A plant moves goods on wheeled carts that people push by hand. It needs a low-profile lifting mobile robot that drives under a cart, lifts it, carries it along shared aisles and sets it down, so that staff stop pushing 300 kg. The carts stay as they are. Work is indoors, dry and dusty, at 5 to 35 °C. When the robot is under a cart its view is masked, and touch alone must stop it. Loaded and without power, it must hold on a slope.

The maker is a general machinery firm. It cuts, forms, machines, welds, moulds, prints, coats and assembles, and buys castings, extrusions, drives and electronics from the usual suppliers.

| Need | Target or limit |
|---|---|
| Payload | 300 kg; centre up to 100 mm off the deck's middle and 600 mm above it |
| Carts | underside 400 mm above the floor, 700 mm clear between legs, 900 mm long |
| Room over the robot when entering | at least 15 mm |
| Cart raised | at least 25 mm, within 8 s |
| Own mass | at most 120 kg, for the mezzanine hoist |
| Loaded speed | at least 0.8 m/s |
| Floor | 5 mm steps, 30 mm gaps, 8 mm hollows, 3° slopes |
| Touch at any end, corner or side | stops it at 100 N or less |
| Detection of people | ISO 3691-4 |
| Existing chargers | 25.6 V battery, 40 A |
| Work between charges | 4 h |
| Duty | 100 lifts a day; service every six months at most |
| Volume | 150 a year |
| Cost | 9,000 euros to build; 10,000 euros for all special tooling |

# The design

**What the cart leaves me**

The cart fixes the height. With its underside at 400 and 15 mm to spare, the robot can be at most 385 high. I take 378, and a stroke of 50, so the deck rises to 428 and the cart by 28. Loaded, the robot weighs about 400 kg, or 3,920 N. A 3° slope pulls back with 3,920 × sin 3° = 205 N.

The load's high centre worries me more than its weight. At 600 above the raised deck it is 953 above the wheel axles, so every 1 m/s² of braking moves it forward, in effect, by 97 mm.

**Keeping the drive wheels on the floor**

Two driven wheels at mid-length let the robot turn on the spot, with a caster near each corner. On a rigid frame an 8 mm hollow leaves a drive wheel hanging. Sprung drive wheels are the usual cure. To push two 100 mm casters up a 5 mm step, each drive wheel must give 650 × 21.8/45 = 315 N. At a friction of 0.5 that takes 630 N of spring a side, 1,260 N in all. The empty robot weighs only 980 N, so the springs would lift it off its casters.

So each side gets a bogie. A front rocker carries the drive wheel and the front caster, a rear rocker carries the rear caster, and a link joins them over the wheel. The levers are 205 and 100 mm, which puts about a third of any load on the drive wheels, some 650 N each at full load. Three degrees of swing moves a wheel 205 × sin 3° = 10.7 mm each way.

The price is stability: the frame stands on the pivots, not on the casters. I put the pivots 410 apart, as far as the casters' swivel allows. With the load at full height the frame tips when its centre is 255 off the middle at standstill, about 200 off at 0.6 m/s², and about 160 off in an emergency stop at 0.93 m/s². The drivers therefore hold normal stops to 0.6. On the slope the emergency figure still holds, because the brakes' force sets the pitching and not the deceleration that results. A normal stop down the slope pitches the robot more: its 400 × 0.6 + 205 = 445 N act like 1.11 m/s² on the level, and the frame tips at about 140.

The rockers are 8 mm S355 plate, laser-cut, with a turned tube and a caster pad welded on. I estimate 60 MPa at the narrowest neck, still to be tested. They turn in oil-filled bronze bushes on 20 mm ground pins held at both ends.

**A drive short enough to sit beside the battery**

The battery is 206 wide. A motor with brake, a gearbox and a wheel in a row come to about 125 + 60 + 45 = 230 mm; two of those and the battery make 666, in a body that I want 600 wide. So I nest them. A turned aluminium housing holds a frameless motor, and the planetary reducer sits inside its hollow spindle, with the hub turning round the outside. The unit is 152.5 long and fits between tub and cover.

The motor's 0.85 N m × 20 × 0.9 gives 15 N m, or 200 N at the 75 mm radius; peak is twice that. The pair has 400 N against the slope's 205. At 2,550 rpm the robot does 1 m/s. A 0.7 N m spring-applied brake becomes 14 N m at the wheel, 373 N for the pair, so it holds the slope without power. One of 1 N m would stop the robot at 1.3 m/s² and leave a load 100 off only 20 mm from tipping. The price is a longer emergency stop: from 1 m/s it takes about 0.6 m on the level and 1.3 m down the slope. Two 65 mm bore bearings stand either side of the tyre's mid-plane and take the side forces. The reducer's output floats, so it carries torque only.

**Fifty millimetres of lift**

A scissor is the obvious lift, but folded this flat it works at a bad angle. Arms 400 long that rise 40 need 2,943 × 400/40, or about 29 kN, to start. Four screws, 340 apart across and 466 along, push straight up. With the load 100 off on a diagonal, the worst screw carries about 1.3 kN while lifting. On 22 mm of Tr16x4 thread in bronze that is 1,300/(π × 14 × 2 × 5.5) = 2.7 MPa.

Ball screws would run back under load. At about 33% efficiency the trapezoidal threads hold themselves, and they cost less. The payload needs 2,943 × 0.004/(2π × 0.33) = 5.7 N m at the screws; the motor gives 0.64 × 20 × 0.8 = 10.2 N m. At 150 rpm the stroke takes 5 s.

Four motors would need four drivers and a way of staying level. One motor and one toothed belt round five pulleys do it mechanically and serve the cost aim. The belt pulls about 240 N for the payload; I allow 650. Two 20 mm posts in long bronze bushes take the side loads, so the nuts don't. Lip seals and wipers keep the dust out of bearings and guides; the screws' threads have only their grease, and are open under the deck.

**Frame, plates and skin**

The frame is 3 mm S235: a hat-shaped tub that holds the battery and computer, two side girders and two bulkheads, laser-cut, bent and welded. A jig pins the pivots while it is welded. Castings or moulded covers would suit a larger volume, but tools for covers some 600 mm long would alone break the tooling budget. So the skin is 1.2 mm steel, bent and rolled, with corners made as facets between two bends.

The deck and the lift's base plate are 6 mm aluminium. In steel the pair would add about 26 kg and take the robot over 120.

When the deck is up, its skirt still overlaps a fixed guard by 1, and the two are 3.8 apart, too close for a finger. When it is down, 25 mm stay open under the skirt, which is what fingers need (ISO 13854). A skirt 12 longer would overlap by 13, but leave them only 13 mm.

**Touch and sight**

A rubber strip on the ends would miss the sides and corners. Instead I join the four lower covers into one ring on four rubber mounts of 2 N/mm. Two millimetres of movement take 4 × 2 × 2 = 16 N, plus the plungers' springs, and reach one of twelve contact switches. The ring gives 10 lengthways and 5 sideways. At 10 the mounts press with 80 N and an end's four plungers with 4 N each, 96 in all. Mounts of 8 N/mm would press with 4 × 8 × 9 = 288 N when the robot stands, 7 mm after the switch.

The side covers alone are too thin. Pressed high in the middle, they would bow onto the slot's floor, 6 behind them, before the ring moves. So an aluminium rail of 40 x 10 runs along each side, screwed to the ring's corners and glued to the cover. It bows 0.9 mm at 40 N, and stands 10 out from band and deck, more than the 5 that the ring gives.

Creep is 0.05 m/s. Down a 3° slope the loaded robot rolls 2 mm and gains 0.015 m/s in the brakes' delay of 0.03 s. Then 373 - 205 = 168 N slow it at 0.42 m/s², which takes 0.065²/(2 × 0.42) = 5 mm. That makes 7, and 8 are left; from 0.1 m/s it would need 19. A tenth less brake torque would use up all 8, so the brakes must be bought with 0.7 N m as their least. Creeping turns are held to 0.1 rad/s, which moves the ends 40 mm/s sideways. With the loaded robot's inertia put at 50 kg m², the brakes' 373 × 0.24 = 90 N m stop them in about 2.3 mm, of the 3 left.

For sight, an open slot 44 high runs round the body, with a laser scanner at two opposite corners and a depth camera above it in front.

**Power, leads and service**

Eight lithium iron phosphate cells in series make the chargers' 25.6 V; the pack holds 40 Ah. Two contactors in series cut the drives. The safety controller also cuts the drivers' gate supply and the brakes, so a driver fault cannot keep the robot moving. Battery, computer, safety controller, sensors, casters, motors and reducers are bought; the driver, motion, power and light boards are our own.

Each drive unit's two 7 mm leads are gripped at the tray and hang in one wide loop behind the motor, so the rocker doesn't work their plugs. No lead goes to the moving deck.

The frame is welded and coated first. Drive units are built on the bench, bolted into the rockers, and the bogies pinned on from below. Then come battery, electronics and scanners, and the lift as a finished module on its plate. Deck, bands and bumper ring close it. With the deck off, the driver, motion and power boards come out through two hatches; with the rear cover and a clamp off, the battery slides out.

**Check against the brief**

- Payload and its centre: met by calculation. The margin is about 60 mm in an emergency stop and only 40 in a normal stop down the slope, so a loaded test comes first.
- Cart: met. Over its rails the robot is 620 wide, for 700 between the legs, and over its screw heads 804 long, for 900, with 22 mm above it where 15 are asked.
- Lift: met, 28 mm in 5 s against 25 in 8.
- Mass: met on the estimate of 101 kg against 120; to be weighed.
- Speed: met by the drives, 1.0 m/s against 0.8. But a carried cart masks the view, and touch alone stops the robot only from creep. Carrying at 0.8 stays open until the scanners can see past the cart's legs.
- Hollows and slope: met. A wheel can drop 10.7 mm into the 8 mm hollow, and the drives have 400 N against the slope's 205. A 30 mm gap drops a caster 2.3 mm, less than the step.
- 5 mm step: missed in part, the rest to be tested. From rest it needs 315 of the 400 N that a wheel can give, and a dry floor. With the load 100 forward a front caster carries about 900 N and asks 900 × 21.8/45 = 436 N, so from rest that is missed. Larger casters, or a run-up that the controls ensure, must be settled before release.
- Holding without power: met, 373 N against 205.
- Touch: missed in part. The ring's ends, corners and sides stay at 96 N or less by calculation, with mounts of just 2 N/mm. Above 2.1 they pass 100 N, and rubber varies more than that, so the mounts must be picked by measured stiffness; to be tested, also when turning on the spot, where corners move faster than the wheels. Whatever reaches down to the ring meets it before band and deck, but two spots at the front fall short. The front stop button stands only 1 behind the ring's face. Down the slope a flat thing that reaches up to it pushes it in by 2 + 7 - 1 = 8 mm, but its head travels 4, so the force there can pass 100 N; the button must sit 9 deeper. And for 13 mm ahead of each rail the cover is less than 2 proud of the deck, so a thin post can meet the deck before a switch is reached; as a stop in a turn takes 2 + 2.3 mm, the rails must run 17 further forward, and 5 further back. Above 206 the band and deck themselves sense nothing, nor does a carried cart, which reaches 50 beyond the ring at each end, so a touch on them alone doesn't stop the robot; how to sense it has still to be worked out. Held so softly, the ring must be tested over steps, where its own weight may trip it.
- ISO 3691-4: missed. The scanners that fit the slot are not safety-rated, and the bumper cannot stop the robot from full speed. Above creep, people depend on scanners and computer alone, so shared aisles need further protection: safety-rated scanners on the safety controller, in a taller slot that also starts lower. They must find a lying body 200 high, and the slot's floor is now at 204.
- Chargers: met in voltage and current, but their plugs need two pilot contacts, without which the socket stays dead. Whether the plant's plugs have them, or may be changed, is a question to the buyer that is still open. Four hours: to be tested; 1,024 Wh at an assumed 200 W is 5 h.
- Dust and temperature: to be tested. The fan needs a filter, which isn't in the model yet, and the heat inside at 35 °C must be calculated.
- Service: the nuts' grease is due every 20,000 lifts, and six months bring at most 18,300; wear is to be tested.
- Volume: suits laser, brake and lathe work.
- Cost: not costed, so neither limit is shown; parts and assembly must be priced against 9,000 euros, and jig, template and tyre mould against 10,000. Bent sheet without dies, one lift motor and plain screws serve it.

One more trade-off: the brakes have no hand release, so a flat robot must be powered from its charger before it can be pushed. To free anyone it pins, a small reserve battery must lift the brakes. Its place, its charging and a release that works without the safety controller have still to be worked out.

**Not yet fit to share an aisle**

The model that follows has no safety-rated scanners in a taller slot, no reserve battery and nothing that senses a touch above the ring. Its front stop button still stands too far out, and its rails end too soon. All five hold up its release, and so do the bumper's tests, the 5 mm step with the load forward and the scanners' view past a carried cart's legs.

design.py (build123d, millimetres) builds the pieces and their assembly, and ends with product, the parts list, where each made piece names the folder of its shop programs. Its other words: bodies: what moves as one, the first standing still; joins: how the copies of a body hold; joints: a tree, each at 0 in the pose drawn; stops: copies that meet at the end of a range; loops: pins that close a linkage; couples: gears, screws, belts and cables; rolls: how it runs on the floor; cables: drawn only; order: each copy with the way it comes from, and how far; show: about six seconds of the product at work; along: threaded on before the wire is fixed; bends: pressed aside as the other moves; carries: the load of its use; yearly: how many are made in a year; spec: the ratings, loads, sizes and flows of such a product; drives: what moves each axis; tools: tool points with their payload. Part 1 of 5:

FILE: design.py
"""Low-profile lifting mobile robot for 300 kg. The front faces -y, and +x is the robot's left side."""
import re
from functools import cache
from math import asin, atan2, cos, pi, radians, sin, tan

from build123d import *


LEFT, RIGHT, FRONT, REAR, UP, DOWN = (1, 0, 0), (-1, 0, 0), (0, -1, 0), (0, 1, 0), (0, 0, 1), (0, 0, -1)
SIDES = (1, -1)
BASE = (Align.CENTER, Align.CENTER, Align.MIN)
PITCH = {3: 0.5, 4: 0.7, 5: 0.8, 6: 1.0, 8: 1.25, 10: 1.5}  # ISO metric coarse
CLEAR = {3: 3.4, 4: 4.5, 5: 5.5, 6: 6.6, 8: 9.0}  # ISO 273 medium
CLINCH = {4: (5.4, 7.9, 2), 5: (6.4, 8.7, 2), 6: (8.7, 11, 4)}  # self-clinching nuts: hole, body, height
STANDOFF_HOLE, TRIM = 4.2, (1.5, 3)  # M3 standoffs; wall and lip of rubber edge trim
WASHER, PLATE_WASHER = (5.3, 10, 1), (6.4, 12, 1.6)  # ISO 7089 M5 and M6
LOCK = {3: (3.1, 6, 0.6), 4: (4.1, 8, 0.8), 5: (5.1, 10, 1), 8: (8.2, 16, 1.4)}  # ribbed conical lock washers to NF E 25-511 Z, as pressed flat
LEAD_IN, SLIP = 0.5, 0.04  # chamfer on bores and spigots; play of a pilot or running fit, off the shaft
PRESS, SQUEEZE, LIP = 0.02, 0.2, 0.8  # interference of bearing rings, of seals in their bores, and of their lips

# ---- Skin. A plan is (half width, half length, x where the corner facet starts, its angle, soft radius, tight radius)
LENGTH, WIDTH, HEIGHT, STROKE = 800, 600, 378, 50
SKIN, SEAM = 1.2, 0.6
COVER_PLANS, COVER_Z = [(WIDTH / 2, LENGTH / 2, 235, 18, 50, tight) for tight in (25, 45)], (28, 206)  # front and rear
COVER_SEAM_Y, SEAM_SCREW, COVER_SCREW_Z, COVER_HEM = 328, 10, (43, 181), (530, 12)
OPENING_Z, OPENING_HALF, OPENING_R = (42, 193), (144, 184), 15
PANEL, PANEL_T, PANEL_SCREW_X, PANEL_SCREW_Z = (384, 166), 3, 174, 70
PANEL_TAPE, TAPE_REBATE = (370, 6, 0.6), (7, 0.5)  # foam tape in a rebate along the front panel's top and foot, behind the cover
VENT_COUNT, VENT_PITCH, VENT_H, VENT_Z, VENT_START, VENT_L = 9, 8, 3, 95, 197, 67
FLOOR_PLANS, FLOOR_TOP, FLOOR_HEM = [(292.5, 384.5, 239, *plan[3:]) for plan in COVER_PLANS], 204, 14  # its edge leaves the covers room to give
LUG_SCREWS, STAY_SCREW, STAY_L = [(284, 330), (272, 282)], (197, -366), 30  # the slot floor's screws; the last stands beside each scanner
COVER_NICK_X, NICK, BAND_NOTCH_X, BAND_TAB = 206, (2, 3), (191, 205), (7, 0.8)
CORE_X, CORE_Y, CORE_WING_Y, CORE_WALL_X, CORE_RETURN = 225, 307, 358, (-265, 204), 18
CORE_SCREW_X, CORE_SCREW_Z, CORE_SPACER = (-202, 150), 213, 20
UPPER_CORNER = (20, 80, 20)
BAND_PLAN, BAND_Y, BAND_Z = (WIDTH / 2, 372, 240, *UPPER_CORNER), -9, (248, 290)
BAND_SEAM_Y, BAND_SCREW_Z = 319, 279
LENS_Z, LENS_W, LENS_END, LENS_SCREWS = (249, 259), 14, (180, 172), [(292, 186), (194, 364)]
BLOCK, BLOCK_HOLE_X, BLOCK_RELIEF, BLOCK_THREAD = (30, 32, 25), (-7, 5), 4, 9  # band blocks
SKIRT_PLAN, SKIRT_Y, SKIRT_Z, SKIRT_SEAM_X, SKIRT_FLANGE = (297, 365, 238, *UPPER_CORNER), -15, (315, 372), 208, (630, 40)
SKIRT_HEM = 16
GUARD_PLAN, GUARD_TOP, GUARD_FOOT = (292, 360, 237, *UPPER_CORNER), 366, 22  # under 4 inside the skirt all round, so that no finger gets between them
GUARD_SCREWS = [(-150, -347), (150, -347), (279, -140), (-279, -140)]
DECK_PLAN, DECK_Y, DECK_T = (WIDTH / 2, 380, 240, *UPPER_CORNER), -6, 6
DECK_FRONT_SCREWS = [(120, -292), (170, -292), (120, -177), (170, -157)]
DECK_REAR_SCREWS = [(170, 188), (170, 284)]
DECK_SKIRT_SCREWS = [(270, -292), (270, -157), (270, 188), (270, 284)]
DECK_FIXTURES = [(170, -275), (270, -177), (270, 160), (170, 262)]  # tapped M6 for the user's fixtures
CAMERA, CAMERA_DEPTH, CAMERA_Z, CAMERA_SCREW_X, CAMERA_GAP = (82, 19), 25, 268, 22.5, 1.2
STOP_X, STOP_Z, STOP_HOLE, STOP_RECESS, STOP_PLATE = -150, 270, 16.2, 31, (56, 31)  # a 16 mm panel device to IEC 60947-5-1
SCANNER_AT, SCANNER_HOLES, SCANNER_RING = (240, -342), (48, 36), 51

# ---- Frame
FRAME_T, PLATE_T = 3, 8
TUB_HALF, TUB_Z, TUB_FLANGE = 108, (28, 178), 27
TUB_WINDOWS, TUB_WINDOW_Y = [(90, 60, 15), (120, 60, 15)], (-285, 80)  # the bumper's leads pass the front pair, which have edge trim
FAN_Y, FAN_Z, FAN_HOLES, FAN_PLATE_SCREW = -340, 110, 50, (70, -362)  # a 60 mm fan's hole square
BULKHEAD_Y, WING_Z, FOOT_X, FOOT_L, ARCH_Z = 297, 165, 262, 45, 170
GIRDER_FLANGE, GIRDER_BOLT_X, GIRDER_BOLT_Y = 28, 208, (-280, -115, 0, 115, 280)
TIE_BOLT, TIE_FLANGE = (35, 283), 160  # they hold the upper plate down behind each guide when the lift meets its top stop
WAY, WAY_X, WAY_Z = (90, 16, 7), 60, 191
BRACKET_SCREW_X, BRACKET_SCREW_Z, BRACKET_END, FLOOR_LUG_T = (234, 262), 189, 271, 4
LUG, LUG_AT, BUFFER = (30, 60), [(-267, 176.5), (5, 215.5)], (20, 15)  # the buffers cushion the last 2 and 4 mm before the rockers' steel stops
# The frame is welded in a jig that pins the pivots and the girders' nuts, and holds them to 1 mm; what meets it has room for that.
CORE_PLAY, WIDE_HOLE = 2, 8

# ---- Running gear
WHEEL_D, WHEEL_W, TRACK = 150, 45, 480
# Each side is a bogie. The front rocker carries the drive wheel and the front caster, the rear rocker the rear caster, and a link joins them over the wheel.
# The frame stands on the four pivots, which lie as far apart as the casters' swivel allows, and the drive wheels carry a third of the load.
# The payload's centre may be up to 100 from the deck's middle and 600 above it. At that height the frame would tip on its pivots at 255 when standing,
# at 200 at the 0.6 m/s2 to which the drivers hold every start and stop, and at 160 in an emergency stop on the brakes.
# A stop at 0.6 m/s2 down a 3 degree slope takes more force than the brakes give, and there the frame would tip at 140.
AXLE_Z, PIVOT_Y, ROCKER_X, ROCKER_SWING, GUSSET, PIVOT_EYE = WHEEL_D / 2, 205, 207, 3, 62, 26
ROCKER_TOP, HORN_Y, HORN_Z = (159.9, 158), (22, 38), 206.9  # at the ends of the swing the front rocker's top meets the bulkhead, and the rear one's horn its lug
PIN_D, PIN_L, PIN_BORE, PIN_WASHER, BOSS_D = 20, CORE_X - TUB_HALF - PLATE_T, 8.5, (9, 28, 3), 32
BUSH, SHIM, END_FLOAT, TUBE_D = (24, 20, 30, 2), (20.1, 28, 1), 0.5, 36  # shims to DIN 988, picked from 0.2 to 2 for each frame
LINK_Z, LINK_EYE, LINK_BUSH, SHOULDER = (140, 180), 13, (12, 18, 1), (10, 10, 13)  # shoulder screws to ISO 7379: diameter, length, length of the M8
CASTER_AT, CASTER_H, CASTER_D, CASTER_W, CASTER_TRAIL, CASTER_PLATE, CASTER_HOLES = (202, 305), 125, 100, 56, 20, (100, 84), (80, 60)

# ---- Powered wheel, along its own z from the rocker's outer face
MOTOR_D, MOTOR_END, FLANGE_D, FLANGE_T, FLANGE_PCD, SHIELD_PCD = 76, -46, 102, 8, 90, 68
STATOR_D, STATOR_Z, ROTOR_D, ROTOR_BORE, SHAFT_D = 60, (-34, -8), 33, 14, 10
ROTOR_BEARING, ROTOR_BEARING_Z = (10, 22, 6), (2, -52)  # 6900
WAVE, WAVE_GAP = (17, 21.8, 0.25, 1.3), 1  # the rear bearing slides in its seat, and a wave washer loads both bearings
SHAFT_Z, SHAFT_FLAT = (-86, 24), 4.5
HUB_BEARING, HUB_BEARING_Z, SEAL = (65, 85, 10), (21, 37), (70, 90, 7)  # 6813; radial shaft seal to DIN 3760
SPACER_BORE, SPACER_OUTSIDE, COVER_T = 78, 71, 3
SHOULDER_BORE = 80  # of hub, shim and cap, where they bear on the outer rings; shim and cap turn round the circlip's lugs
# The outer rings are still tight in the aluminium hub at 29 K above the room; the press takes 0.02 of their C3 play of 0.023 to 0.043.
HUB_PRESS, HUB_SHIM = 0.03, 0.5  # the shim is picked to nip the outer rings by 0.05
CIRCLIP, CIRCLIP_GROOVE = (62, 72, 2.5), 2.65  # DIN 471 for a 65 mm shaft
CIRCLIP_BACK, CIRCLIP_LUG, CIRCLIP_EYE = 6.3, 7.8, 3  # its b, a and d5
HUB_D, HUB_Z, CAP_T, CAP_PCD = 120, (TRACK / 2 - WHEEL_W / 2 - ROCKER_X, TRACK / 2 + WHEEL_W / 2 - ROCKER_X), 5, 103
SPINDLE_END, TYRE_SHOULDER = 54.5, (124, 3)
REDUCER_D, REDUCER_Z, REDUCER_PCD, OUTPUT_PCD, OUTPUT_PILOT, RATIO = 54, (12, 52), 44, 26, 14, 20
DOWEL, OUTPUT_FLOAT = (4, 10), 0.8  # the planet carrier floats, so that side forces stay in the hub's bearings
DOWEL_HEAD, DOWEL_TURN, DOWEL_LAND, DOWEL_WAIST = 5, 45, 1.2, 4.5  # a diamond pin: its two lands face the way of the torque, and it has play toward the axis
SHIELD_END, BRAKE_END, COVER_END, BRAKE_PCD, ENCODER_PCD = -56, -78, -92, 48, 40
COVER_D, COVER_BORE, COVER_SEAT = 75.5, 58, -53  # shield and cover are piloted, and pass the rocker's bore freely
MOTOR_PORT_Z, COVER_PORT_Z, PORT_D, MOTOR_CABLE_D = -39.5, -83, 9, 7
PORT_DROP, LEAD_SLOT = 30, 12  # both leads leave rearward and this much downward, in line with an open slot in the rocker

# ---- Lift
UPPER_Z, UPPER_T, ACCESS_D = 284, 6, 10
HATCHES, HATCH_AT = [(268, 122, 12), (370, 64, 12)], [(52, -89), (0, 114)]  # front and rear
GROMMET, GROMMET_AT = (20, 25, 30, 2), (245, 290)  # bore, groove, lip and its thickness; a USB plug passes
SCREW_X, CARRIER_Y = 170, (-230, 236)
SCREW_D, SCREW_LEAD, SCREW_Z, THREAD_Z, JOURNAL_D, JOURNAL_L, STUB_L = 16, 4, 282, (11, 88), 12, 46, 14  # Tr16x4 to ISO 2904
THRUST, THRUST_SHOULDERS, RADIAL = (12, 26, 9), (20, 18), (12, 28, 12)  # 51101, with its shoulders on shaft and housing; 3001
SCREW_SEAL, SCREW_SEAL_Z, GREASE_CUP = (20, 28, 4), -1, (21, 4)
HOUSING_D, HOUSING_PILOT, HOUSING_FLANGE, HOUSING_PCD, HOUSING_H = 36, 34, 58, 47, 26
NUT_Z, NUT_L, NUT_D, NUT_FLANGE, NUT_PCD = 293, 26, 24, (46, 7), 35
CARRIER_Z, CARRIER_L, CARRIER_HALF, CARRIER_FLANGES = 300, 400, 32, ((75, 86), (61, 61))
POST_D, GUIDE_D, GUIDE_FLANGE, GUIDE_PCD, GUIDE_L, OVERRUN, COLLAR = 20, 30, (56, 9), 42, 36, 1, (30, 5)
WIPER, POST_PLATE, POST_THREAD, POST_HOLE = (26, 4), (80, 50), 18, 11
PULLEY_TEETH, BELT_PITCH, BELT_W, BELT_T, BELT_Z = 30, 5, 15, 1.8, 238  # 5MGT: it bears about 650 N on these pulleys; the payload pulls 250, and the rated force 400
PULLEY_R, PULLEY_Z, PULLEY_L, KEY = PULLEY_TEETH * BELT_PITCH / pi / 2 - 0.57, 235, 23, (4, 18)  # key to DIN 6885
IDLER_D, IDLER_L, IDLER_AT = 40, 21, [(-138, 60), (-138, -60)]
GEARHEAD_X, GEARHEAD, GEARHEAD_NECK, GEARHEAD_HOLES, LIFT_MOTOR_L = -160, 60, 36, 36, 125
MOTOR_PLATE, MOTOR_PLATE_SCREWS = (110, 94), [(x, y) for x in (-23, 57) for y in (-38, 38)]
TENSION_AT, TENSION_H, TENSION_SCREWS, TENSION_THREAD = (-222, 14), 20, [(-19, -14), (-19, 14)], 16
LIMIT_AT, LIMIT_Z, LIMIT_SCREW_X = (0, CARRIER_Y[1] - CARRIER_HALF - 20), (CARRIER_Z + 3, CARRIER_Z + STROKE), 8

# ---- Electrics
BATTERY, BATTERY_POLE, CLAMP_W, CLAMP_SCREW = (206, 280, 142), (76, 140), 100, (35, 315)
GRIP, GRIP_Z, GRIP_BAR, BMS_AT = (110, 35, 60), 72, (12, 14), (85, 80)
FOAM, FOAM_Z, FOAM_GAP = (90, 30, 8), 54, 5.5  # squeezed 30%; the tips of the fuses' screws stay 3.5 off the battery
POLE, FUSE, RELAY, FUSE_SCREW_X, FUSE_EAR = (18, 23), (48, 22, 20), (30, 28, 28), 30, 3
FUSE_Z = (BATTERY_POLE[1], 112, 76)  # main fuse, charge fuse and charge relay
TRAY_HALF, TRAY_Y, TRAY_T, TRAY_NOTCH, TRAY_SCREWS = 190, (-195, 200), 2, (12, 50), [(x, y) for x in (-124, 124) for y in (-175, 186)]
TRAY_WINDOW, TRAY_WINDOW_Y, ENTRY, ENTRY_AT, ENTRY_PITCH = (130, 76, 12), -63, (42, 18, 8), (160, 50), 15
STANDOFF_L, BOARD_T, BOARD_INSET = 10, 1.6, 5
DRIVER_BOARD, DRIVER_AT = (90, 92), [(135, -100, 0), (-135, -100, 0), (130, 128, 90)]
MOTION_BOARD, MOTION_AT = (120, 80), [(0, -145, 0)]
POWER_BOARD, POWER_AT = (110, 80), [(-115, 100, 0)]
LIGHT_BOARD, LIGHT_AT, LIGHT_STANDOFF = (92, 20), [(273, 245, -90), (221, 340.5, -8)], 6  # each lens has one at the side and one at the end
# The keyed sockets of each board, from its middle. They stand upright, but for the drivers' supply and motor sockets, whose cables stay low under the belt.
DRIVER_PLUGS = {"supply": (-24, 32), "motor": (5.5, 32), "feedback": (40, 17), "bus": (22, -41)}
XT60_PITCH, XT60_MOUTH, MOTOR_PITCH, MOTOR_MOUTH, MOTOR_PEG = 7.2, (16.4, 4.2), 5.7, (16.5, 7.4), (3, 10.05)  # XT60PW and Mega-Fit 76825: from the pins' middle
MOTION_PLUGS = {"left": (38, 35), "lift": (14, 35), "low limit": (-4, 35), "high limit": (-17, 35), "right": (-38, 35),
                "rear left": (55, 14), "rear right": (-55, 14), "front right": (-55, -14), "front left": (55, -14), "battery": (-55, 0),
                "speaker": (-44, -35), "supply": (-33, -35), "safety": (-16, -35), "usb": (6, -32), "signals": (36, -33)}
POWER_PLUGS = {"supply": (49, 14), "computer": (-38, -33), "network": (-22, -35), "fan": (-11, -35), "front scanner": (0, -35), "rear scanner": (11, -35),
               "safety": (26, -34), "motion": (38, -34)}
LIGHT_PLUGS = [(10, -6), (-10, -6)]
# A boxed unit is (width, length, height, x, y); its two ears take M4 screws
COMPUTER, SAFETY, NETWORK = (150, 120, 55, 0, -262), (66, 80, 70, -48, -150), (58, 80, 28, 52, -150)
CONTACTOR, RESISTOR, BUS_BLOCK, CHOPPER = (44, 44, 58, 40, -65), (40, 20, 16, 0, -16), (100, 44, 30, 0, 35), (94, 40, 35, 0, 168)
EAR, PORT_DEPTH, STUD_X, BUS_PITCH = 6, 6, 12, 12
SERVICE_AT, SERVICE_SCREW = [(x, z) for z in (158, 112) for x in (-62, 0, 62)], (183, 150)
DEVICE_HOLE, SPEAKER_AT, SPEAKER_HOLES = 22.3, (-232, -368, 138), 42  # 22 mm panel devices to IEC 60947-5-1

# ---- Bumper
# The four lower covers are screwed into one ring that stands on four rubber mounts, so a touch at an end, a corner or a side shifts all of it.
# 2 mm of that, with 16 N and the plungers' springs, reach a contact switch. Beside every switch steel meets steel while its plunger still has 2 mm to go.
# The ring is centred between the switches with feelers before the mounts' screws are tightened.
SIDE_GIVE, END_GIVE = 5, 10
RAIL, RAIL_SEAT = (10, 692, 40), 4  # the side rails, and what is left of them under their screws' heads
CONTACT_GAP, CONTACT_TIP, CONTACT_PITCH, CONTACT_Z, SIDE_CONTACT_Z = 2, 19, 22, (PANEL_SCREW_Z, 150), 157
BAR_T, BAR_W, BAR_POST, BAR_TOP = 2, 30, (98, 122), 170
MOUNT, MOUNT_STUD, MOUNT_THREAD, MOUNT_AT = (20, 25), 10, 7, (278, -328, 130)
SEAM_PLATE_Y, SEAM_PLATE_Z, TONGUE_Y, TONGUE_Z, TAB_L = (308, 346), (33, 191), 278, (130, 173), 32

TUB_FLOOR, TRAY_Z, LEDGE_Z = TUB_Z[0] + FRAME_T, TUB_Z[1] + TRAY_T, FLOOR_TOP - SKIN
CEILING_Z, UPPER_TOP, DECK_Z, PAD_TOP = LENS_Z[0] - SKIN, UPPER_Z + UPPER_T, HEIGHT - DECK_T, CASTER_H + PLATE_T
INNER_X, INNER_Y, GIRDER_X, OUTER_Y = WIDTH / 2 - SKIN, LENGTH / 2 - SKIN, CORE_X - FRAME_T, BULKHEAD_Y + FRAME_T
BLOCK_X, TUBE_X, LUG_X = INNER_X - BLOCK[0] / 2, (TUB_HALF + PLATE_T + GIRDER_X) / 2, ROCKER_X - PLATE_T / 2
TUBE_L, LINK_X, SCANNER_Z = PIN_L - FRAME_T - 2 * (BUSH[3] + SHIM[2]) - END_FLOAT, ROCKER_X - PLATE_T - SHOULDER[1], LEDGE_Z - STAY_L
SEAM_X, BAR_Y, TAB_Z, WING_TOP = INNER_X - FRAME_T, INNER_Y - PANEL_T - BAR_T, MOUNT_AT[2] + MOUNT[1], LEDGE_Z - FLOOR_LUG_T
WING_X, TUB_END, CONTACT_X, CONTACT_Y = SEAM_X - SIDE_GIVE, BAR_Y - END_GIVE, SEAM_X - CONTACT_GAP - CONTACT_TIP, BAR_Y - CONTACT_GAP - CONTACT_TIP
BOARD_Z, POST_L = TUB_Z[1] + STANDOFF_L, CARRIER_Z - UPPER_TOP + GUIDE_L + STROKE + OVERRUN
CAMERA_BACK, GEARHEAD_Z = BAND_Y - BAND_PLAN[1] + CAMERA_DEPTH, UPPER_TOP + UPPER_T


# ======================================================================== patterns and features
def on(point, way=UP, x_dir=None):
    """A place at point whose z runs along way."""
    return Location(Plane(origin=point, z_dir=way, x_dir=x_dir))


def ring(pcd, count, z=0, start=0):
    turns = [radians(start + 360 * k / count) for k in range(count)]
    return [(pcd / 2 * cos(a), pcd / 2 * sin(a), z) for a in turns]


def square(dx, dy, z=0, x=0, y=0):
    return [(x + i * dx / 2, y + j * dy / 2, z) for i in SIDES for j in SIDES]


def both(spots, z):
    """Spots given on the left side, on both sides."""
    return [(s * x, y, z) for x, y in spots for s in SIDES]


def moved(places, spots):
    return [tuple((place * Pos(*spot)).position) for place in places for spot in spots]


def holes(spots, d, way=UP, depth=None):
    with Locations(*[on(spot, way) for spot in spots]):
        Hole(d / 2, depth)


def tapped(spots, m, depth, way=UP):
    """Blind threads, with the core hole three pitches deeper."""
    holes(spots, m, way, depth)
    holes(spots, m - PITCH[m], way, depth + 3 * PITCH[m])


def countersunk(spots, m, way=UP):
    """Seats for ISO 10642 heads."""
    with Locations(*[on(spot, way) for spot in spots]):
        CounterSinkHole(CLEAR[m] / 2, 1.12 * m, 10, 90)


def rod(d, z0, z1, mode=Mode.ADD):
    with Locations((0, 0, z0)):
        Cylinder(d / 2, z1 - z0, align=BASE, mode=mode)


def block(x, y, z, mode=Mode.ADD):
    with Locations((sum(x) / 2, sum(y) / 2, sum(z) / 2)):
        Box(abs(x[1] - x[0]), abs(y[1] - y[0]), abs(z[1] - z[0]), mode=mode)


def half_section(corners):
    """The section of a turned piece from (diameter, z) corners; a third number chamfers that corner."""
    points = []
    for before, here, after in zip(corners[-1:] + corners[:-1], corners, corners[1:] + corners[:1]):
        at = Vector(here[0] / 2, here[1])
        points += [at + (Vector(p[0] / 2, p[1]) - at).normalized() * here[2] for p in (before, after)] if len(here) > 2 else [at]
    with BuildSketch(Plane.XZ) as section:
        Polygon(*points)
    return section.sketch


def bent(points, t, plane, radii=None):
    """The section of a sheet that lies to the left of a line; radii are the inside ones, t if left out."""
    line = [Vector(p) for p in points]
    ways = [(b - a).normalized() for a, b in zip(line, line[1:])]
    lefts = [Vector(-w.Y, w.X) for w in ways]
    other = [p + (a + b) * (t / (1 + a.dot(b))) for p, a, b in zip(line, lefts[:1] + lefts, lefts + lefts[-1:])]
    turns = [(r, a.cross(b).Z > 0) for r, a, b in zip(radii or [t] * len(line), ways, ways[1:])]
    with BuildSketch(plane) as section:
        with BuildLine():
            FilletPolyline(*line, radius=[r + t * left for r, left in turns])
            FilletPolyline(*other, radius=[r + t * (not left) for r, left in turns])
            Line(line[0], other[0])
            Line(line[-1], other[-1])
        make_face()
    return section.sketch


def flange(corner, inward, along_wall, length, reach, t):
    """A square flange bent from a wall's edge, with a relief at each end; corner is the middle of its outer corner."""
    plane = Plane(origin=corner, x_dir=inward, z_dir=Vector(inward).cross(Vector(along_wall)))
    with Locations(plane * Pos(t / 2, -5)):
        Box(t + 0.2, 2.5 * t + 5, length + 2 * max(t, 1.5), align=(Align.CENTER, Align.MIN, Align.CENTER), mode=Mode.SUBTRACT)
    extrude(bent([(0, 2.5 * t), (0, 0), (reach, 0)], t, plane), length / 2, both=True)


def corner_of(plan, inset=0):
    """The two mould points of a plan's faceted corner, and its two radii."""
    w, l, start, angle, soft, tight = plan
    w, l, start = w - inset, l - inset, start - inset * tan(radians(angle / 2))
    return (start, l), (w, l - (w - start) * tan(radians(angle))), soft - inset, tight - inset


def outline(plan, y, z, inset=0, rear=None):
    (a, b, *ahead), (c, d, *behind) = corner_of(plan, inset), corner_of(rear or plan, inset)
    half, radii = [(a[0], -a[1]), (b[0], -b[1]), d, c], ahead + behind[::-1]
    with BuildSketch(Plane.XY.offset(z)) as sketch:
        with BuildLine():
            FilletPolyline(*[(s * px, y + py) for s in SIDES for px, py in half[::s]], radius=radii + radii[::-1], close=True)
        make_face()
    return sketch.sketch


def end_wrap(plan, seam, z):
    """The section of a skin that runs across the front and round both corners to the seams."""
    a, b, soft, tight = corner_of(plan)
    half = [(a[0], -a[1]), (b[0], -b[1]), (b[0], -seam - SEAM / 2)]
    return bent([(-x, y) for x, y in half[::-1]] + half, SKIN, Plane.XY.offset(z), [r - SKIN for r in (tight, soft, soft, tight)])


def upright(y):
    """A sketch plane across the robot, seen from the front: its x is x and its y is z."""
    return Plane.XZ.offset(-y)


def board_holes(size):
    return square(size[0] - 2 * BOARD_INSET, size[1] - 2 * BOARD_INSET)


def ear_holes(unit, z=0):
    return [(s * (unit[0] / 2 + EAR), 0, z) for s in SIDES]


ENDS = [Rot(0, 0, 0), Rot(0, 0, 180)]
BAND_ENDS = [Pos(0, BAND_Y) * end for end in ENDS]
CORNERS = [(1, 1), (-1, 1), (-1, -1), (1, -1)]
BLOCKS = [Pos(i * BLOCK_X, BAND_Y + j * BAND_SEAM_Y, LENS_Z[1]) * Rot(0, 0, 90 - 90 * i) for i, j in CORNERS]
LIGHTS = [Pos(i * x, BAND_Y + j * y, CEILING_Z + LIGHT_STANDOFF) * Rot(0, 0, 90 - 90 * j + i * j * turn) for x, y, turn in LIGHT_AT for i, j in CORNERS]
LIGHT_HOLES = both([(LIGHT_BOARD[0] / 2 - BOARD_INSET, -3)], 0)
DRIVERS, MOTIONS, POWERS = [[Pos(x, y, BOARD_Z) * Rot(0, 0, a) for x, y, a in spots] for spots in (DRIVER_AT, MOTION_AT, POWER_AT)]
BOARD_POSTS = moved(DRIVERS, board_holes(DRIVER_BOARD)) + moved(MOTIONS, board_holes(MOTION_BOARD)) + moved(POWERS, board_holes(POWER_BOARD))
BOXES = ([(unit, Pos(unit[3], unit[4], TUB_FLOOR)) for unit in (COMPUTER, SAFETY, NETWORK, RESISTOR)]
         + [(CONTACTOR, Pos(s * CONTACTOR[3], CONTACTOR[4], TUB_FLOOR) * Rot(0, 0, 90 * s)) for s in SIDES])
BOX_SCREWS = [spot for unit, place in BOXES for spot in moved([place], ear_holes(unit))] + both([FAN_PLATE_SCREW], TUB_FLOOR)
BUS_PLACE, CHOPPER_PLACE = [Pos(*unit[3:], TRAY_Z) for unit in (BUS_BLOCK, CHOPPER)]
TRAY_UNIT_SCREWS = moved([BUS_PLACE], ear_holes(BUS_BLOCK)) + moved([CHOPPER_PLACE], ear_holes(CHOPPER))
ACCESS = [(x, y) for x, y, _ in BOARD_POSTS + TRAY_UNIT_SCREWS[2:]  # for a driver, over each screw that isn't under a hatch
          if not any(abs(x - at[0]) < size[0] / 2 and abs(y - at[1]) < size[1] / 2 for size, at in zip(HATCHES, HATCH_AT))]
SCREW_AT = [(s * SCREW_X, y) for y in CARRIER_Y for s in SIDES]
HOUSINGS = [Pos(x, y, UPPER_Z) for x, y in SCREW_AT]
GUIDES = [Pos(0, y, UPPER_TOP) for y in CARRIER_Y]
GUARDS = [Pos(0, SKIRT_Y) * end for end in ENDS]
SCANNERS = [end * Pos(*SCANNER_AT, SCANNER_Z) for end in ENDS]
GIRDER_BOLTS = [(GIRDER_BOLT_X, y) for y in GIRDER_BOLT_Y]
UPPER_BOLTS = GIRDER_BOLTS + [(TIE_BOLT[0], s * TIE_BOLT[1]) for s in SIDES]
GROMMET_SPOTS = square(2 * GROMMET_AT[0], 2 * GROMMET_AT[1], UPPER_Z)  # the band's leads come up here, and reach the hatches on top of the plate, away from the belt
TENSIONER = [Pos(*TENSION_AT, UPPER_TOP)]
FLOOR_SCREWS = [spot for x, y in LUG_SCREWS for spot in square(2 * x, 2 * y, FLOOR_TOP)] + moved(ENDS, [(*STAY_SCREW, FLOOR_TOP)])
CAMERA_BRACKET_SCREWS = [(s * CAMERA_SCREW_X, CAMERA_BACK + 26, UPPER_TOP) for s in SIDES]
LIMIT_BRACKET_SCREWS = [(LIMIT_AT[0] + s * 10, LIMIT_AT[1] - 22, UPPER_TOP) for s in SIDES]
LENS_HOLES = [(i * x, BAND_Y + j * y, CEILING_Z) for i, j in CORNERS for x, y in LENS_SCREWS]


# ======================================================================== welded frame
@cache
def make_tub():
    top, rim = TUB_Z[1] - FRAME_T, TUB_HALF + TUB_FLANGE
    with BuildPart() as tub:
        hat = [(-rim, top), (-TUB_HALF, top), (-TUB_HALF, TUB_Z[0]), (TUB_HALF, TUB_Z[0]), (TUB_HALF, top), (rim, top)]
        extrude(bent(hat, FRAME_T, Plane.XZ), TUB_END, both=True)
        holes([(0, e * PIVOT_Y, AXLE_Z) for e in SIDES], CLEAR[8], LEFT)
        holes([(0, e * CONTACT_Y, z + s * CONTACT_PITCH / 2) for e in SIDES for z in CONTACT_Z for s in SIDES], 3, LEFT)
        holes(BOX_SCREWS + [(x, y, TUB_Z[1]) for x, y in TRAY_SCREWS], CLINCH[4][0], depth=5)
        holes(both([CLAMP_SCREW], TUB_FLOOR), CLINCH[5][0], depth=5)
        with BuildSketch(Plane.YZ):  # cooling windows beside the computer and the battery
            for size, y in zip(TUB_WINDOWS, TUB_WINDOW_Y):
                with Locations((y, FAN_Z)):
                    RectangleRounded(*size)
        extrude(amount=rim, both=True, mode=Mode.SUBTRACT)
    return tub.part


@cache
def make_tub_wall():
    """Stiffens the tub between the wheels, and is the battery's front stop."""
    half, low, top = TUB_HALF - FRAME_T, TUB_FLOOR - FAN_Z, TUB_Z[1] - 2 * FRAME_T - FAN_Z
    with BuildPart() as wall:
        with BuildSketch():
            Polygon((-half + 5, low), (half - 5, low), (half, low + 5), (half, top), (-half, top), (-half, low + 5))
            with GridLocations(68, 0, 3, 1):
                SlotOverall(76, 30, rotation=90, mode=Mode.SUBTRACT)
        extrude(amount=FRAME_T)
    return wall.part


def girder(wing):
    """The left side wall of the core. It hangs the pins of both rockers."""
    eye = 24
    half = [(PIVOT_Y - 70, ARCH_Z), (PIVOT_Y - eye, 110), (PIVOT_Y - eye, AXLE_Z), (PIVOT_Y + eye, AXLE_Z), (PIVOT_Y + 40, 145), (PIVOT_Y + 70, ARCH_Z), (BULKHEAD_Y, ARCH_Z),
            (BULKHEAD_Y, LEDGE_Z), (CORE_Y, LEDGE_Z), (CORE_Y, UPPER_Z)]
    with BuildPart() as wall:
        with BuildSketch(Plane.YZ.offset(GIRDER_X)):
            Polygon(*half, *[(-y, z) for y, z in half[::-1]])
            if wing:
                Polygon((CORE_Y, LEDGE_Z), (CORE_WING_Y, LEDGE_Z), (CORE_WING_Y, CEILING_Z), (CORE_Y, CEILING_Z))
            with Locations(*[(e * PIVOT_Y, AXLE_Z) for e in SIDES]):
                Circle(eye)
        extrude(amount=FRAME_T)
        flange((CORE_X, 0, UPPER_Z), RIGHT, DOWN, 2 * BULKHEAD_Y - 12, GIRDER_FLANGE, FRAME_T)
        holes([(0, e * PIVOT_Y, AXLE_Z) for e in SIDES], PIN_D, LEFT)
        holes([(SCREW_X, y, UPPER_Z) for y in CARRIER_Y], HOUSING_FLANGE + 6, depth=5)
        holes([(x, y, UPPER_Z) for x, y in GIRDER_BOLTS], CLINCH[6][0], depth=5)
    return wall.part


@cache
def make_left_girder():
    return girder(wing=True)


@cache
def make_right_girder():
    return mirror(girder(wing=False), Plane.YZ)


def bulkhead(bracket_sides):
    """A cross wall, drawn at the front. Each wing has a foot for a rubber mount, carries a contact switch, and stops the bumper at its corner."""
    saddle, sole = TUB_HALF + TUB_FLANGE + 8, MOUNT_AT[2] - FRAME_T
    half = [(saddle, TUB_Z[1]), (saddle + 10, WING_Z), (FOOT_X, WING_Z), (FOOT_X, sole), (WING_X, sole), (WING_X, WING_TOP), (CORE_X, WING_TOP), (CORE_X, LEDGE_Z),
            (GIRDER_X, LEDGE_Z), (GIRDER_X, UPPER_Z)]
    with BuildPart() as wall:
        with BuildSketch(upright(-BULKHEAD_Y)):
            Polygon(*half, *[(-x, z) for x, z in half[::-1]])
            with Locations(*[(s * WAY_X, WAY_Z) for s in SIDES]):
                RectangleRounded(*WAY, mode=Mode.SUBTRACT)
        extrude(amount=FRAME_T)
        flange((0, -OUTER_Y, UPPER_Z), REAR, DOWN, TIE_FLANGE, GIRDER_FLANGE, FRAME_T)
        for s in SIDES:
            flange((s * (FOOT_X + WING_X) / 2, -BULKHEAD_Y, sole), FRONT, UP, WING_X - FOOT_X, FOOT_L, FRAME_T)
        holes(both([MOUNT_AT[:2]], sole), WIDE_HOLE, depth=5)
        holes([spot for s in SIDES for spot in both([(CONTACT_X, -OUTER_Y)], SIDE_CONTACT_Z + s * CONTACT_PITCH / 2)], 3, FRONT, 5)
        holes([(x, -OUTER_Y, CORE_SCREW_Z) for x in CORE_SCREW_X], CLINCH[4][0], FRONT, 5)
        holes(both([(TIE_BOLT[0], -TIE_BOLT[1])], UPPER_Z), CLINCH[6][0], depth=5)
        holes([(s * x, -OUTER_Y, BRACKET_SCREW_Z) for s in bracket_sides for x in BRACKET_SCREW_X], CLEAR[5], FRONT, 5)
    return wall.part


@cache
def make_front_bulkhead():
    return bulkhead(SIDES)  # scanner and speaker


@cache
def make_rear_bulkhead():
    return bulkhead(SIDES[:1])  # scanner


@cache
def make_caster_pad():
    with BuildPart() as pad:
        with BuildSketch():
            RectangleRounded(*CASTER_PLATE, 8)
        extrude(amount=PLATE_T)
        holes(square(*CASTER_HOLES), 8)
    return pad.part


@cache
def make_stop_lug():
    with BuildPart() as lug:
        with BuildSketch() as plan:
            with Locations((GIRDER_X - LUG_X, 0)):
                Rectangle(*LUG, align=(Align.MAX, Align.CENTER))
            fillet(plan.vertices().group_by(Axis.X)[0], 8)
        extrude(amount=PLATE_T)
        holes([(0, 0, 0)], 6)
    return lug.part


@cache
def make_floor_lug():
    """Carries a corner of the slot floor, and braces a wing against the girder; turned over, it fits the neighbouring corners.
    The floor's screws pass through it into clinch nuts, so that they have a length to stretch over."""
    (x, y), (u, v), rim = *LUG_SCREWS, 8
    with BuildPart() as lug:
        with BuildSketch():
            Polygon((CORE_X, OUTER_Y - 50), (u + rim, v - rim), (WING_X, BULKHEAD_Y), (WING_X, y + rim), (x - rim, y + rim), (x - rim, OUTER_Y), (CORE_X, OUTER_Y))
        extrude(amount=FLOOR_LUG_T / 2, both=True)
        holes([(*spot, 0) for spot in LUG_SCREWS], CLINCH[4][0])
    return lug.part


@cache
def make_pivot_boss():
    with BuildPart() as boss:
        rod(BOSS_D, 0, PLATE_T)
        holes([(0, 0, 0)], 8)
    return boss.part


# ======================================================================== rockers
LINK_PINS = [z - AXLE_Z for z in LINK_Z]


def rocker_outline(e, top, inner):
    """Drawn from the wheel's axis: x runs rearward and y up. A deep gusset stands on the caster's pad, and the knee clears the swivelling caster.
    inner: the corners from the pivot round the link's pin; a third number rounds a corner."""
    edge, pad, knee = CASTER_AT[1] - CASTER_PLATE[1] / 2, PAD_TOP - AXLE_Z, PIVOT_Y + PIVOT_EYE
    corners = [(edge - 25, top - AXLE_Z, 10), (OUTER_Y + 10, top - AXLE_Z, 6), (edge + GUSSET, pad + 8), (edge + GUSSET, pad), (edge, pad), (edge, pad - PLATE_T),
               (knee, pad - PLATE_T - edge + knee, 30), (knee, -PIVOT_EYE, PIVOT_EYE), *inner]
    with BuildSketch() as plan:
        Polygon(*[(e * x, y) for x, y, *_ in corners])
        for x, y, radius in [corner for corner in corners if len(corner) > 2]:
            fillet(plan.vertices().sort_by_distance((e * x, y))[0], radius)
        with Locations((e * PIVOT_Y, 0)):
            Circle(TUBE_D / 2 + 0.1, mode=Mode.SUBTRACT)
    return plan.sketch


def rocker_plate(seat):
    """The powered wheel's leads pass through the slot, which the wheel's bolted flange then bridges."""
    back = LINK_PINS[0] + LINK_EYE
    with BuildPart() as plate:
        with BuildSketch():
            add(rocker_outline(-1, ROCKER_TOP[0], [(-LINK_EYE, -PIVOT_EYE), (-LINK_EYE, back, LINK_EYE), (PIVOT_Y + 5, back, 30)]))
            Circle(FLANGE_D / 2 + 2)
            Circle(seat / 2, mode=Mode.SUBTRACT)
            Rectangle(FLANGE_D, LEAD_SLOT, -PORT_DROP, align=(Align.MIN, Align.CENTER), mode=Mode.SUBTRACT)
            with Locations((-115, 26)):
                Circle(22, mode=Mode.SUBTRACT)
        extrude(amount=PLATE_T / 2, both=True)
        holes(ring(FLANGE_PCD, 6), CLEAR[6])
        holes([(0, LINK_PINS[0], 0)], 8)
    return plate.part


@cache
def make_rocker_plate():
    return rocker_plate(MOTOR_D)


@cache
def make_rear_rocker_plate():
    low, high, horn = LINK_PINS[1] - LINK_EYE, LINK_PINS[1] + LINK_EYE, HORN_Z - AXLE_Z
    with BuildPart() as plate:
        with BuildSketch():
            add(rocker_outline(1, ROCKER_TOP[1], [(PIVOT_Y - PIVOT_EYE, -PIVOT_EYE, PIVOT_EYE), (20, low, 20), (0, low), (0, high), (HORN_Y[0], high, 4),
                                                  (HORN_Y[0], horn), (HORN_Y[1], horn, 10), (PIVOT_Y - 20, 60, 30)]))
            with Locations((0, LINK_PINS[1])):
                Circle(LINK_EYE)
        extrude(amount=PLATE_T / 2, both=True)
        holes([(0, LINK_PINS[1], 0)], 8)
    return plate.part


LINK_EYES = [(z - sum(LINK_Z) / 2, 0, 0) for z in LINK_Z]


@cache
def make_rocker_link():
    with BuildPart() as link:
        with BuildSketch():
            SlotCenterToCenter(LINK_Z[1] - LINK_Z[0], 2 * LINK_EYE)
        extrude(amount=PLATE_T)
        holes(LINK_EYES, LINK_BUSH[0])
    return link.part


@cache
def make_rocker_tube():
    end = TUBE_L / 2
    with BuildPart() as tube:
        revolve(half_section([(BUSH[0], -end, LEAD_IN), (TUBE_D, -end, LEAD_IN), (TUBE_D, end, LEAD_IN), (BUSH[0], end, LEAD_IN)]))
    return tube.part


@cache
def make_pivot_pin():
    """A tie bolt clamps it between the tub's boss and a washer outside the girder, so that both walls share the wheel's side force.
    Its bushes are oil-filled, and the tube between them is packed with lithium grease."""
    with BuildPart() as pin:
        revolve(half_section([(PIN_BORE, -PIN_L), (PIN_D - SLIP, -PIN_L, 1), (PIN_D - SLIP, 0, LEAD_IN), (PIN_BORE, 0)]))
        holes([(0, 0, 0)], 10, depth=15)  # M10, for a puller
    return pin.part


# ======================================================================== powered wheels
STATOR_SCREWS = [(1, 0, 0), (0, -1, 0)]  # the ways that they point out
DOWEL_SPOT = ring(REDUCER_PCD, 1, REDUCER_Z[0], DOWEL_TURN)[0]


@cache
def make_drive_housing():
    """Motor case, mounting flange and the hollow spindle that holds the reducer, in one.
    The spindle's bore centres the reducer; a diamond pin clocks it, and shares its torque with the four screws.
    Two set screws hold the stator, so that it slides out to show the reducer's screws.
    The hub's seal runs on a hard anodised and polished track."""
    body, spindle, groove = MOTOR_D - SLIP, HUB_BEARING[0], HUB_BEARING_Z[1] + HUB_BEARING[2]
    wall, seat = ROTOR_BEARING_Z[0], ROTOR_BEARING_Z[0] + ROTOR_BEARING[2]
    with BuildPart() as housing:
        revolve(half_section([
            (body, MOTOR_END, LEAD_IN), (body, 0), (FLANGE_D, 0, LEAD_IN), (FLANGE_D, FLANGE_T, LEAD_IN), (SEAL[0], FLANGE_T), (SEAL[0], HUB_BEARING_Z[0], 1),
            (spindle, HUB_BEARING_Z[0]), (spindle, groove), (CIRCLIP[0], groove), (CIRCLIP[0], groove + CIRCLIP_GROOVE), (spindle, groove + CIRCLIP_GROOVE),
            (spindle, SPINDLE_END, LEAD_IN), (REDUCER_D, SPINDLE_END, LEAD_IN), (REDUCER_D, REDUCER_Z[0]), (18, REDUCER_Z[0]), (18, seat),
            (ROTOR_BEARING[1], seat), (ROTOR_BEARING[1], wall, LEAD_IN), (STATOR_D - 4, wall), (STATOR_D - 4, STATOR_Z[1]), (STATOR_D, STATOR_Z[1]),
            (STATOR_D, MOTOR_END, LEAD_IN)]))
        holes(ring(FLANGE_PCD, 6), 6)
        holes(ring(REDUCER_PCD, 4, wall), CLEAR[4], depth=REDUCER_Z[0])
        holes([DOWEL_SPOT], DOWEL[0], depth=REDUCER_Z[0] - wall)
        tapped(ring(SHIELD_PCD, 4, MOTOR_END, 45), 4, 11, DOWN)
        for way in STATOR_SCREWS:
            holes([Vector(way) * MOTOR_D / 2 + (0, 0, sum(STATOR_Z) / 2)], 4, way, 12)
        holes([(0, MOTOR_D / 2, MOTOR_PORT_Z)], PORT_D, REAR, 12)
    return housing.part


@cache
def make_end_shield():
    boss, pilot, seat = COVER_BORE - SLIP, STATOR_D - SLIP, ROTOR_BEARING_Z[1] - WAVE_GAP
    with BuildPart() as shield:
        revolve(half_section([(18, SHIELD_END), (boss, SHIELD_END, LEAD_IN), (boss, COVER_SEAT), (COVER_D, COVER_SEAT), (COVER_D, MOTOR_END), (pilot, MOTOR_END),
                              (pilot, MOTOR_END + 2, LEAD_IN), (ROTOR_BEARING[1], MOTOR_END + 2, LEAD_IN), (ROTOR_BEARING[1], seat), (18, seat)]))
        holes(ring(SHIELD_PCD, 4, 0, 45), CLEAR[4], depth=100)
        tapped(ring(BRAKE_PCD, 3, SHIELD_END, 30), 3, 7.5, DOWN)
    return shield.part


@cache
def make_motor_cover():
    floor = COVER_END + COVER_T
    with BuildPart() as cover:
        revolve(half_section([(0, COVER_END), (COVER_D, COVER_END, LEAD_IN), (COVER_D, COVER_SEAT, LEAD_IN), (COVER_BORE, COVER_SEAT, LEAD_IN), (COVER_BORE, floor), (0, floor)]))
        holes(ring(SHIELD_PCD, 4, 0, 45), CLEAR[4], depth=100)
        holes([(0, COVER_D / 2, COVER_PORT_Z)], PORT_D, REAR, 12)
    return cover.part


SHAFT_FLATS = [(SHAFT_Z[0], SHIELD_END - 2), (REDUCER_Z[0], SHAFT_Z[1])]  # for brake and encoder; for the sun gear


@cache
def make_rotor_shaft():
    rear, front, collar = ROTOR_BEARING_Z[1] + ROTOR_BEARING[2], ROTOR_BEARING_Z[0], STATOR_Z[1]
    journal = SHAFT_D + PRESS / 2
    with BuildPart() as shaft:
        revolve(half_section([(0, SHAFT_Z[0]), (journal, SHAFT_Z[0], LEAD_IN), (journal, rear), (13, rear), (13, STATOR_Z[0] - 1), (ROTOR_BORE - SLIP, STATOR_Z[0]),
                              (ROTOR_BORE - SLIP, collar), (17, collar), (17, collar + 4), (13, collar + 4), (13, front), (journal, front),
                              (journal, SHAFT_Z[1], LEAD_IN), (0, SHAFT_Z[1])]))
        for flat in SHAFT_FLATS:
            block((-SHAFT_D, SHAFT_D), (SHAFT_FLAT, SHAFT_D), flat, Mode.SUBTRACT)
    return shaft.part

@cache
def make_wheel_hub():
    seal, seat, shoulder = HUB_Z[0] + SEAL[2], HUB_BEARING[1] - HUB_PRESS, HUB_Z[0] + TYRE_SHOULDER[1]
    with BuildPart() as hub:
        revolve(half_section([(SEAL[1], HUB_Z[0], LEAD_IN), (TYRE_SHOULDER[0], HUB_Z[0], 1), (TYRE_SHOULDER[0], shoulder), (HUB_D, shoulder), (HUB_D, HUB_Z[1], 1),
                              (seat, HUB_Z[1], LEAD_IN), (seat, HUB_BEARING_Z[0]), (SHOULDER_BORE, HUB_BEARING_Z[0]), (SHOULDER_BORE, seal), (SEAL[1], seal)]))
        tapped(ring(CAP_PCD, 6, HUB_Z[1]), 5, 13)
    return hub.part


def bearing_spacer(bore, outer):
    width = HUB_BEARING_Z[1] - HUB_BEARING_Z[0] - HUB_BEARING[2]
    with BuildPart() as spacer:
        revolve(half_section([(bore, 0, 0.3), (outer, 0, 0.3), (outer, width, 0.3), (bore, width, 0.3)]))
    return spacer.part


@cache
def make_hub_spacer():
    return bearing_spacer(SPACER_BORE, HUB_BEARING[1] - 0.2)


@cache
def make_spindle_spacer():
    return bearing_spacer(HUB_BEARING[0] + 0.2, SPACER_OUTSIDE)


@cache
def make_hub_cap():
    """Takes the reducer's torque to the hub; its spigot clamps the bearings' outer rings through a shim."""
    spigot, nose, face, top = HUB_BEARING[1] - HUB_PRESS - SLIP, HUB_BEARING_Z[1] + HUB_BEARING[2] + HUB_SHIM, HUB_Z[1], HUB_Z[1] + CAP_T
    with BuildPart() as cap:
        revolve(half_section([(OUTPUT_PILOT, face, LEAD_IN), (SHOULDER_BORE, face), (SHOULDER_BORE, nose), (spigot, nose, LEAD_IN),
                              (spigot, face), (TYRE_SHOULDER[0], face), (TYRE_SHOULDER[0], top, 1), (OUTPUT_PILOT, top)]))
        holes(ring(CAP_PCD, 6, top) + ring(OUTPUT_PCD, 4, top), CLEAR[5], depth=CAP_T)
    return cap.part


# ======================================================================== lift
@cache
def make_upper_plate():
    with BuildPart() as plate:
        extrude(outline(BAND_PLAN, BAND_Y, UPPER_Z, SKIN + 0.4), UPPER_T, dir=UP)
        with BuildSketch(Plane.XY.offset(UPPER_Z)):
            with Locations((GEARHEAD_X, 0)):
                SlotOverall(GEARHEAD_NECK + 12, GEARHEAD_NECK + 2)
            for size, at in zip(HATCHES, HATCH_AT):  # with the deck off, boards, contactors and chopper are changed through these
                with Locations(at):
                    RectangleRounded(*size)
        extrude(amount=UPPER_T, mode=Mode.SUBTRACT)
        holes(moved(HOUSINGS, [(0, 0, 0)]), HOUSING_PILOT)
        holes(moved(GUIDES, [(0, 0, 0)]), GUIDE_D)
        holes(both(UPPER_BOLTS, UPPER_Z), WIDE_HOLE)
        holes([(x, y, UPPER_Z) for x, y in ACCESS], ACCESS_D)
        holes(GROMMET_SPOTS, GROMMET[1])
        holes([(x, y, UPPER_Z) for x, y in IDLER_AT], CLEAR[8])
        holes(moved(GUIDES, ring(GUIDE_PCD, 3, 0, 90)) + [(GEARHEAD_X + x, y, UPPER_Z) for x, y in MOTOR_PLATE_SCREWS] + moved(TENSIONER, TENSION_SCREWS), 5)
        holes(moved(GUARDS, [(x, y, UPPER_Z) for x, y in GUARD_SCREWS]) + LIMIT_BRACKET_SCREWS, 4)
        countersunk(moved(HOUSINGS, ring(HOUSING_PCD, 4, UPPER_T, 45)), 5)
        countersunk(moved(BLOCKS, [(x, 0, BLOCK[2] + UPPER_T) for x in BLOCK_HOLE_X]) + CAMERA_BRACKET_SCREWS, 4)
    return plate.part


THRUST_Z, RADIAL_Z = SCREW_Z - UPPER_Z - THRUST[2], -HOUSING_H


@cache
def make_screw_housing():
    """The thrust bearing runs in grease, between the sealed radial bearing and a lip seal."""
    pilot, seat, bore = HOUSING_PILOT - SLIP, RADIAL_Z + RADIAL[2], RADIAL[1] - PRESS
    with BuildPart() as housing:
        revolve(half_section([(bore, RADIAL_Z, LEAD_IN), (HOUSING_D, RADIAL_Z, LEAD_IN), (HOUSING_D, -9), (HOUSING_FLANGE, -9, LEAD_IN), (HOUSING_FLANGE, 0, LEAD_IN),
                              (pilot, 0), (pilot, 4, LEAD_IN), (SCREW_SEAL[1], 4, LEAD_IN), (SCREW_SEAL[1], SCREW_SEAL_Z), (THRUST[1] + 1, SCREW_SEAL_Z),
                              (THRUST[1] + 1, THRUST_Z + 4), (THRUST[1] + PRESS, THRUST_Z + 3), (THRUST[1] + PRESS, THRUST_Z),
                              (THRUST_SHOULDERS[1], THRUST_Z), (THRUST_SHOULDERS[1], seat), (bore, seat)]))
        holes(ring(HOUSING_PCD, 4, 0, 45), 5)
    return housing.part


KEY_Z = PULLEY_Z + PULLEY_L / 2 + 1
SCREW_ROOT, NUT_BORE, NUT_ROOT, GROOVE_TIP, FLANK, RELIEF_D, STUB_RELIEF = 11.5, 12, 16.5, 1.4, 15, 11.2, 7.6


def trapezoid_thread(root, mouth, z, turns):
    """Cuts a right-handed groove from the root diameter to past the mouth; its middle passes +x at this z."""
    wide = GROOVE_TIP / 2 + abs(mouth - root) / 2 * tan(radians(FLANK))
    with BuildSketch(Plane.XZ) as section:
        Polygon((root / 2, -GROOVE_TIP / 2), (mouth / 2, -wide), (mouth / 2, wide), (root / 2, GROOVE_TIP / 2))
    with BuildLine() as path:
        Helix(SCREW_LEAD, SCREW_LEAD, SCREW_D / 2)
    turn = sweep(section.sketch, path.line, is_frenet=True, mode=Mode.PRIVATE)
    for k in range(turns):
        add(turn.moved(Pos(0, 0, z + k * SCREW_LEAD)), mode=Mode.SUBTRACT)


@cache
def make_lift_screw():
    """Stands on its shoulder at z = 0. Tr16x4 above, the bearings' and pulley's journal below, then M10.
    The pulley's locknut is tightened only until the two bearings have no end play."""
    collar = THRUST_SHOULDERS[0]
    with BuildPart() as screw:
        revolve(half_section([(0, -JOURNAL_L - STUB_L), (10, -JOURNAL_L - STUB_L, 1), (10, -JOURNAL_L - 3), (STUB_RELIEF, -JOURNAL_L - 3), (STUB_RELIEF, -JOURNAL_L),
                              (JOURNAL_D + PRESS / 2, -JOURNAL_L, LEAD_IN), (JOURNAL_D + PRESS / 2, 0), (collar, 0), (collar, THREAD_Z[0] - 6, LEAD_IN), (RELIEF_D, THREAD_Z[0] - 6),
                              (RELIEF_D, THREAD_Z[0]), (SCREW_D, THREAD_Z[0]), (SCREW_D, THREAD_Z[1], 1), (0, THREAD_Z[1])]))
        trapezoid_thread(SCREW_ROOT, SCREW_D + 0.4, THREAD_Z[0] - 3, 21)
        with BuildSketch(Plane.YZ.offset(JOURNAL_D / 2 - 2.5)):
            with Locations((0, KEY_Z - SCREW_Z)):
                SlotOverall(KEY[1], KEY[0], rotation=90)
        extrude(amount=KEY[0], mode=Mode.SUBTRACT)
    return screw.part


@cache
def make_lift_nut():
    """The screw runs through a cup of MoS2 lithium grease in its top. Every 20 000 lifts the cup is filled and the play measured; at 0.5 mm the nut is changed."""
    with BuildPart() as nut:
        revolve(half_section([(NUT_BORE, 0), (NUT_FLANGE[0], 0, LEAD_IN), (NUT_FLANGE[0], NUT_FLANGE[1], LEAD_IN), (NUT_D, NUT_FLANGE[1]), (NUT_D, NUT_L, LEAD_IN),
                              (GREASE_CUP[0], NUT_L), (GREASE_CUP[0], NUT_L - GREASE_CUP[1]), (NUT_BORE, NUT_L - GREASE_CUP[1])]))
        trapezoid_thread(NUT_ROOT, NUT_BORE - 0.4, -3 - SCREW_LEAD / 2, 8)
        holes(ring(NUT_PCD, 2), 5)
    return nut.part


@cache
def make_guide_bush():
    body, top = GUIDE_D - SLIP, GUIDE_FLANGE[1]
    with BuildPart() as bush:
        revolve(half_section([(POST_D, -GUIDE_L, LEAD_IN), (body, -GUIDE_L, LEAD_IN), (body, 0), (GUIDE_FLANGE[0], 0, LEAD_IN), (GUIDE_FLANGE[0], top, LEAD_IN),
                              (WIPER[0], top, LEAD_IN), (WIPER[0], top - WIPER[1]), (POST_D, top - WIPER[1])]))
        countersunk(ring(GUIDE_PCD, 3, top, 90), 5)
    return bush.part


@cache
def make_guide_post():
    with BuildPart() as post:
        revolve(half_section([(0, 0), (POST_D - SLIP, 0, LEAD_IN), (POST_D - SLIP, POST_L, LEAD_IN), (0, POST_L)]))
        tapped([(0, 0, POST_L)], 8, POST_THREAD)
        tapped([(0, 0, 0)], 8, POST_THREAD, DOWN)
    return post.part


@cache
def make_stop_collar():
    with BuildPart() as collar:
        with BuildSketch():
            Circle(COLLAR[0] / 2)
            Circle(CLEAR[8] / 2, mode=Mode.SUBTRACT)
        extrude(amount=COLLAR[1])
    return collar.part


@cache
def make_post_plate():
    """Spreads the top stop's pull over the beam's floor."""
    with BuildPart() as plate:
        with BuildSketch():
            RectangleRounded(*POST_PLATE, 5)
            Circle(CLEAR[8] / 2, mode=Mode.SUBTRACT)
        extrude(amount=PLATE_T)
    return plate.part


IDLER_TOP = PULLEY_Z + IDLER_L


@cache
def make_idler_spacer():
    length = UPPER_Z - IDLER_TOP
    with BuildPart() as spacer:
        revolve(half_section([(8.5, 0), (14, 0, LEAD_IN), (14, 2), (24, 7), (24, length, LEAD_IN), (8.5, length)]))
    return spacer.part


@cache
def make_motor_plate():
    """Its slots let the gearhead slide outward to tension the belt."""
    with BuildPart() as plate:
        with BuildSketch():
            with Locations((17, 0)):
                RectangleRounded(*MOTOR_PLATE, 6)
            Circle(GEARHEAD_NECK / 2 + 0.15, mode=Mode.SUBTRACT)
            with Locations(*MOTOR_PLATE_SCREWS):
                SlotCenterToCenter(8, CLEAR[5], mode=Mode.SUBTRACT)
        extrude(amount=UPPER_T)
        countersunk(square(GEARHEAD_HOLES, GEARHEAD_HOLES), 5, DOWN)
    return plate.part


@cache
def make_tension_bracket():
    """Its screw draws the gearhead outward until the belt has 300 N in each run; then the motor plate is tightened."""
    with BuildPart() as bracket:
        extrude(bent([(-28, 0), (0, 0), (0, TENSION_H + 10)], FRAME_T, Plane.XZ), 25, both=True)
        holes(TENSION_SCREWS, CLEAR[5])
        holes([(0, 0, TENSION_H)], CLEAR[5], LEFT)
    return bracket.part
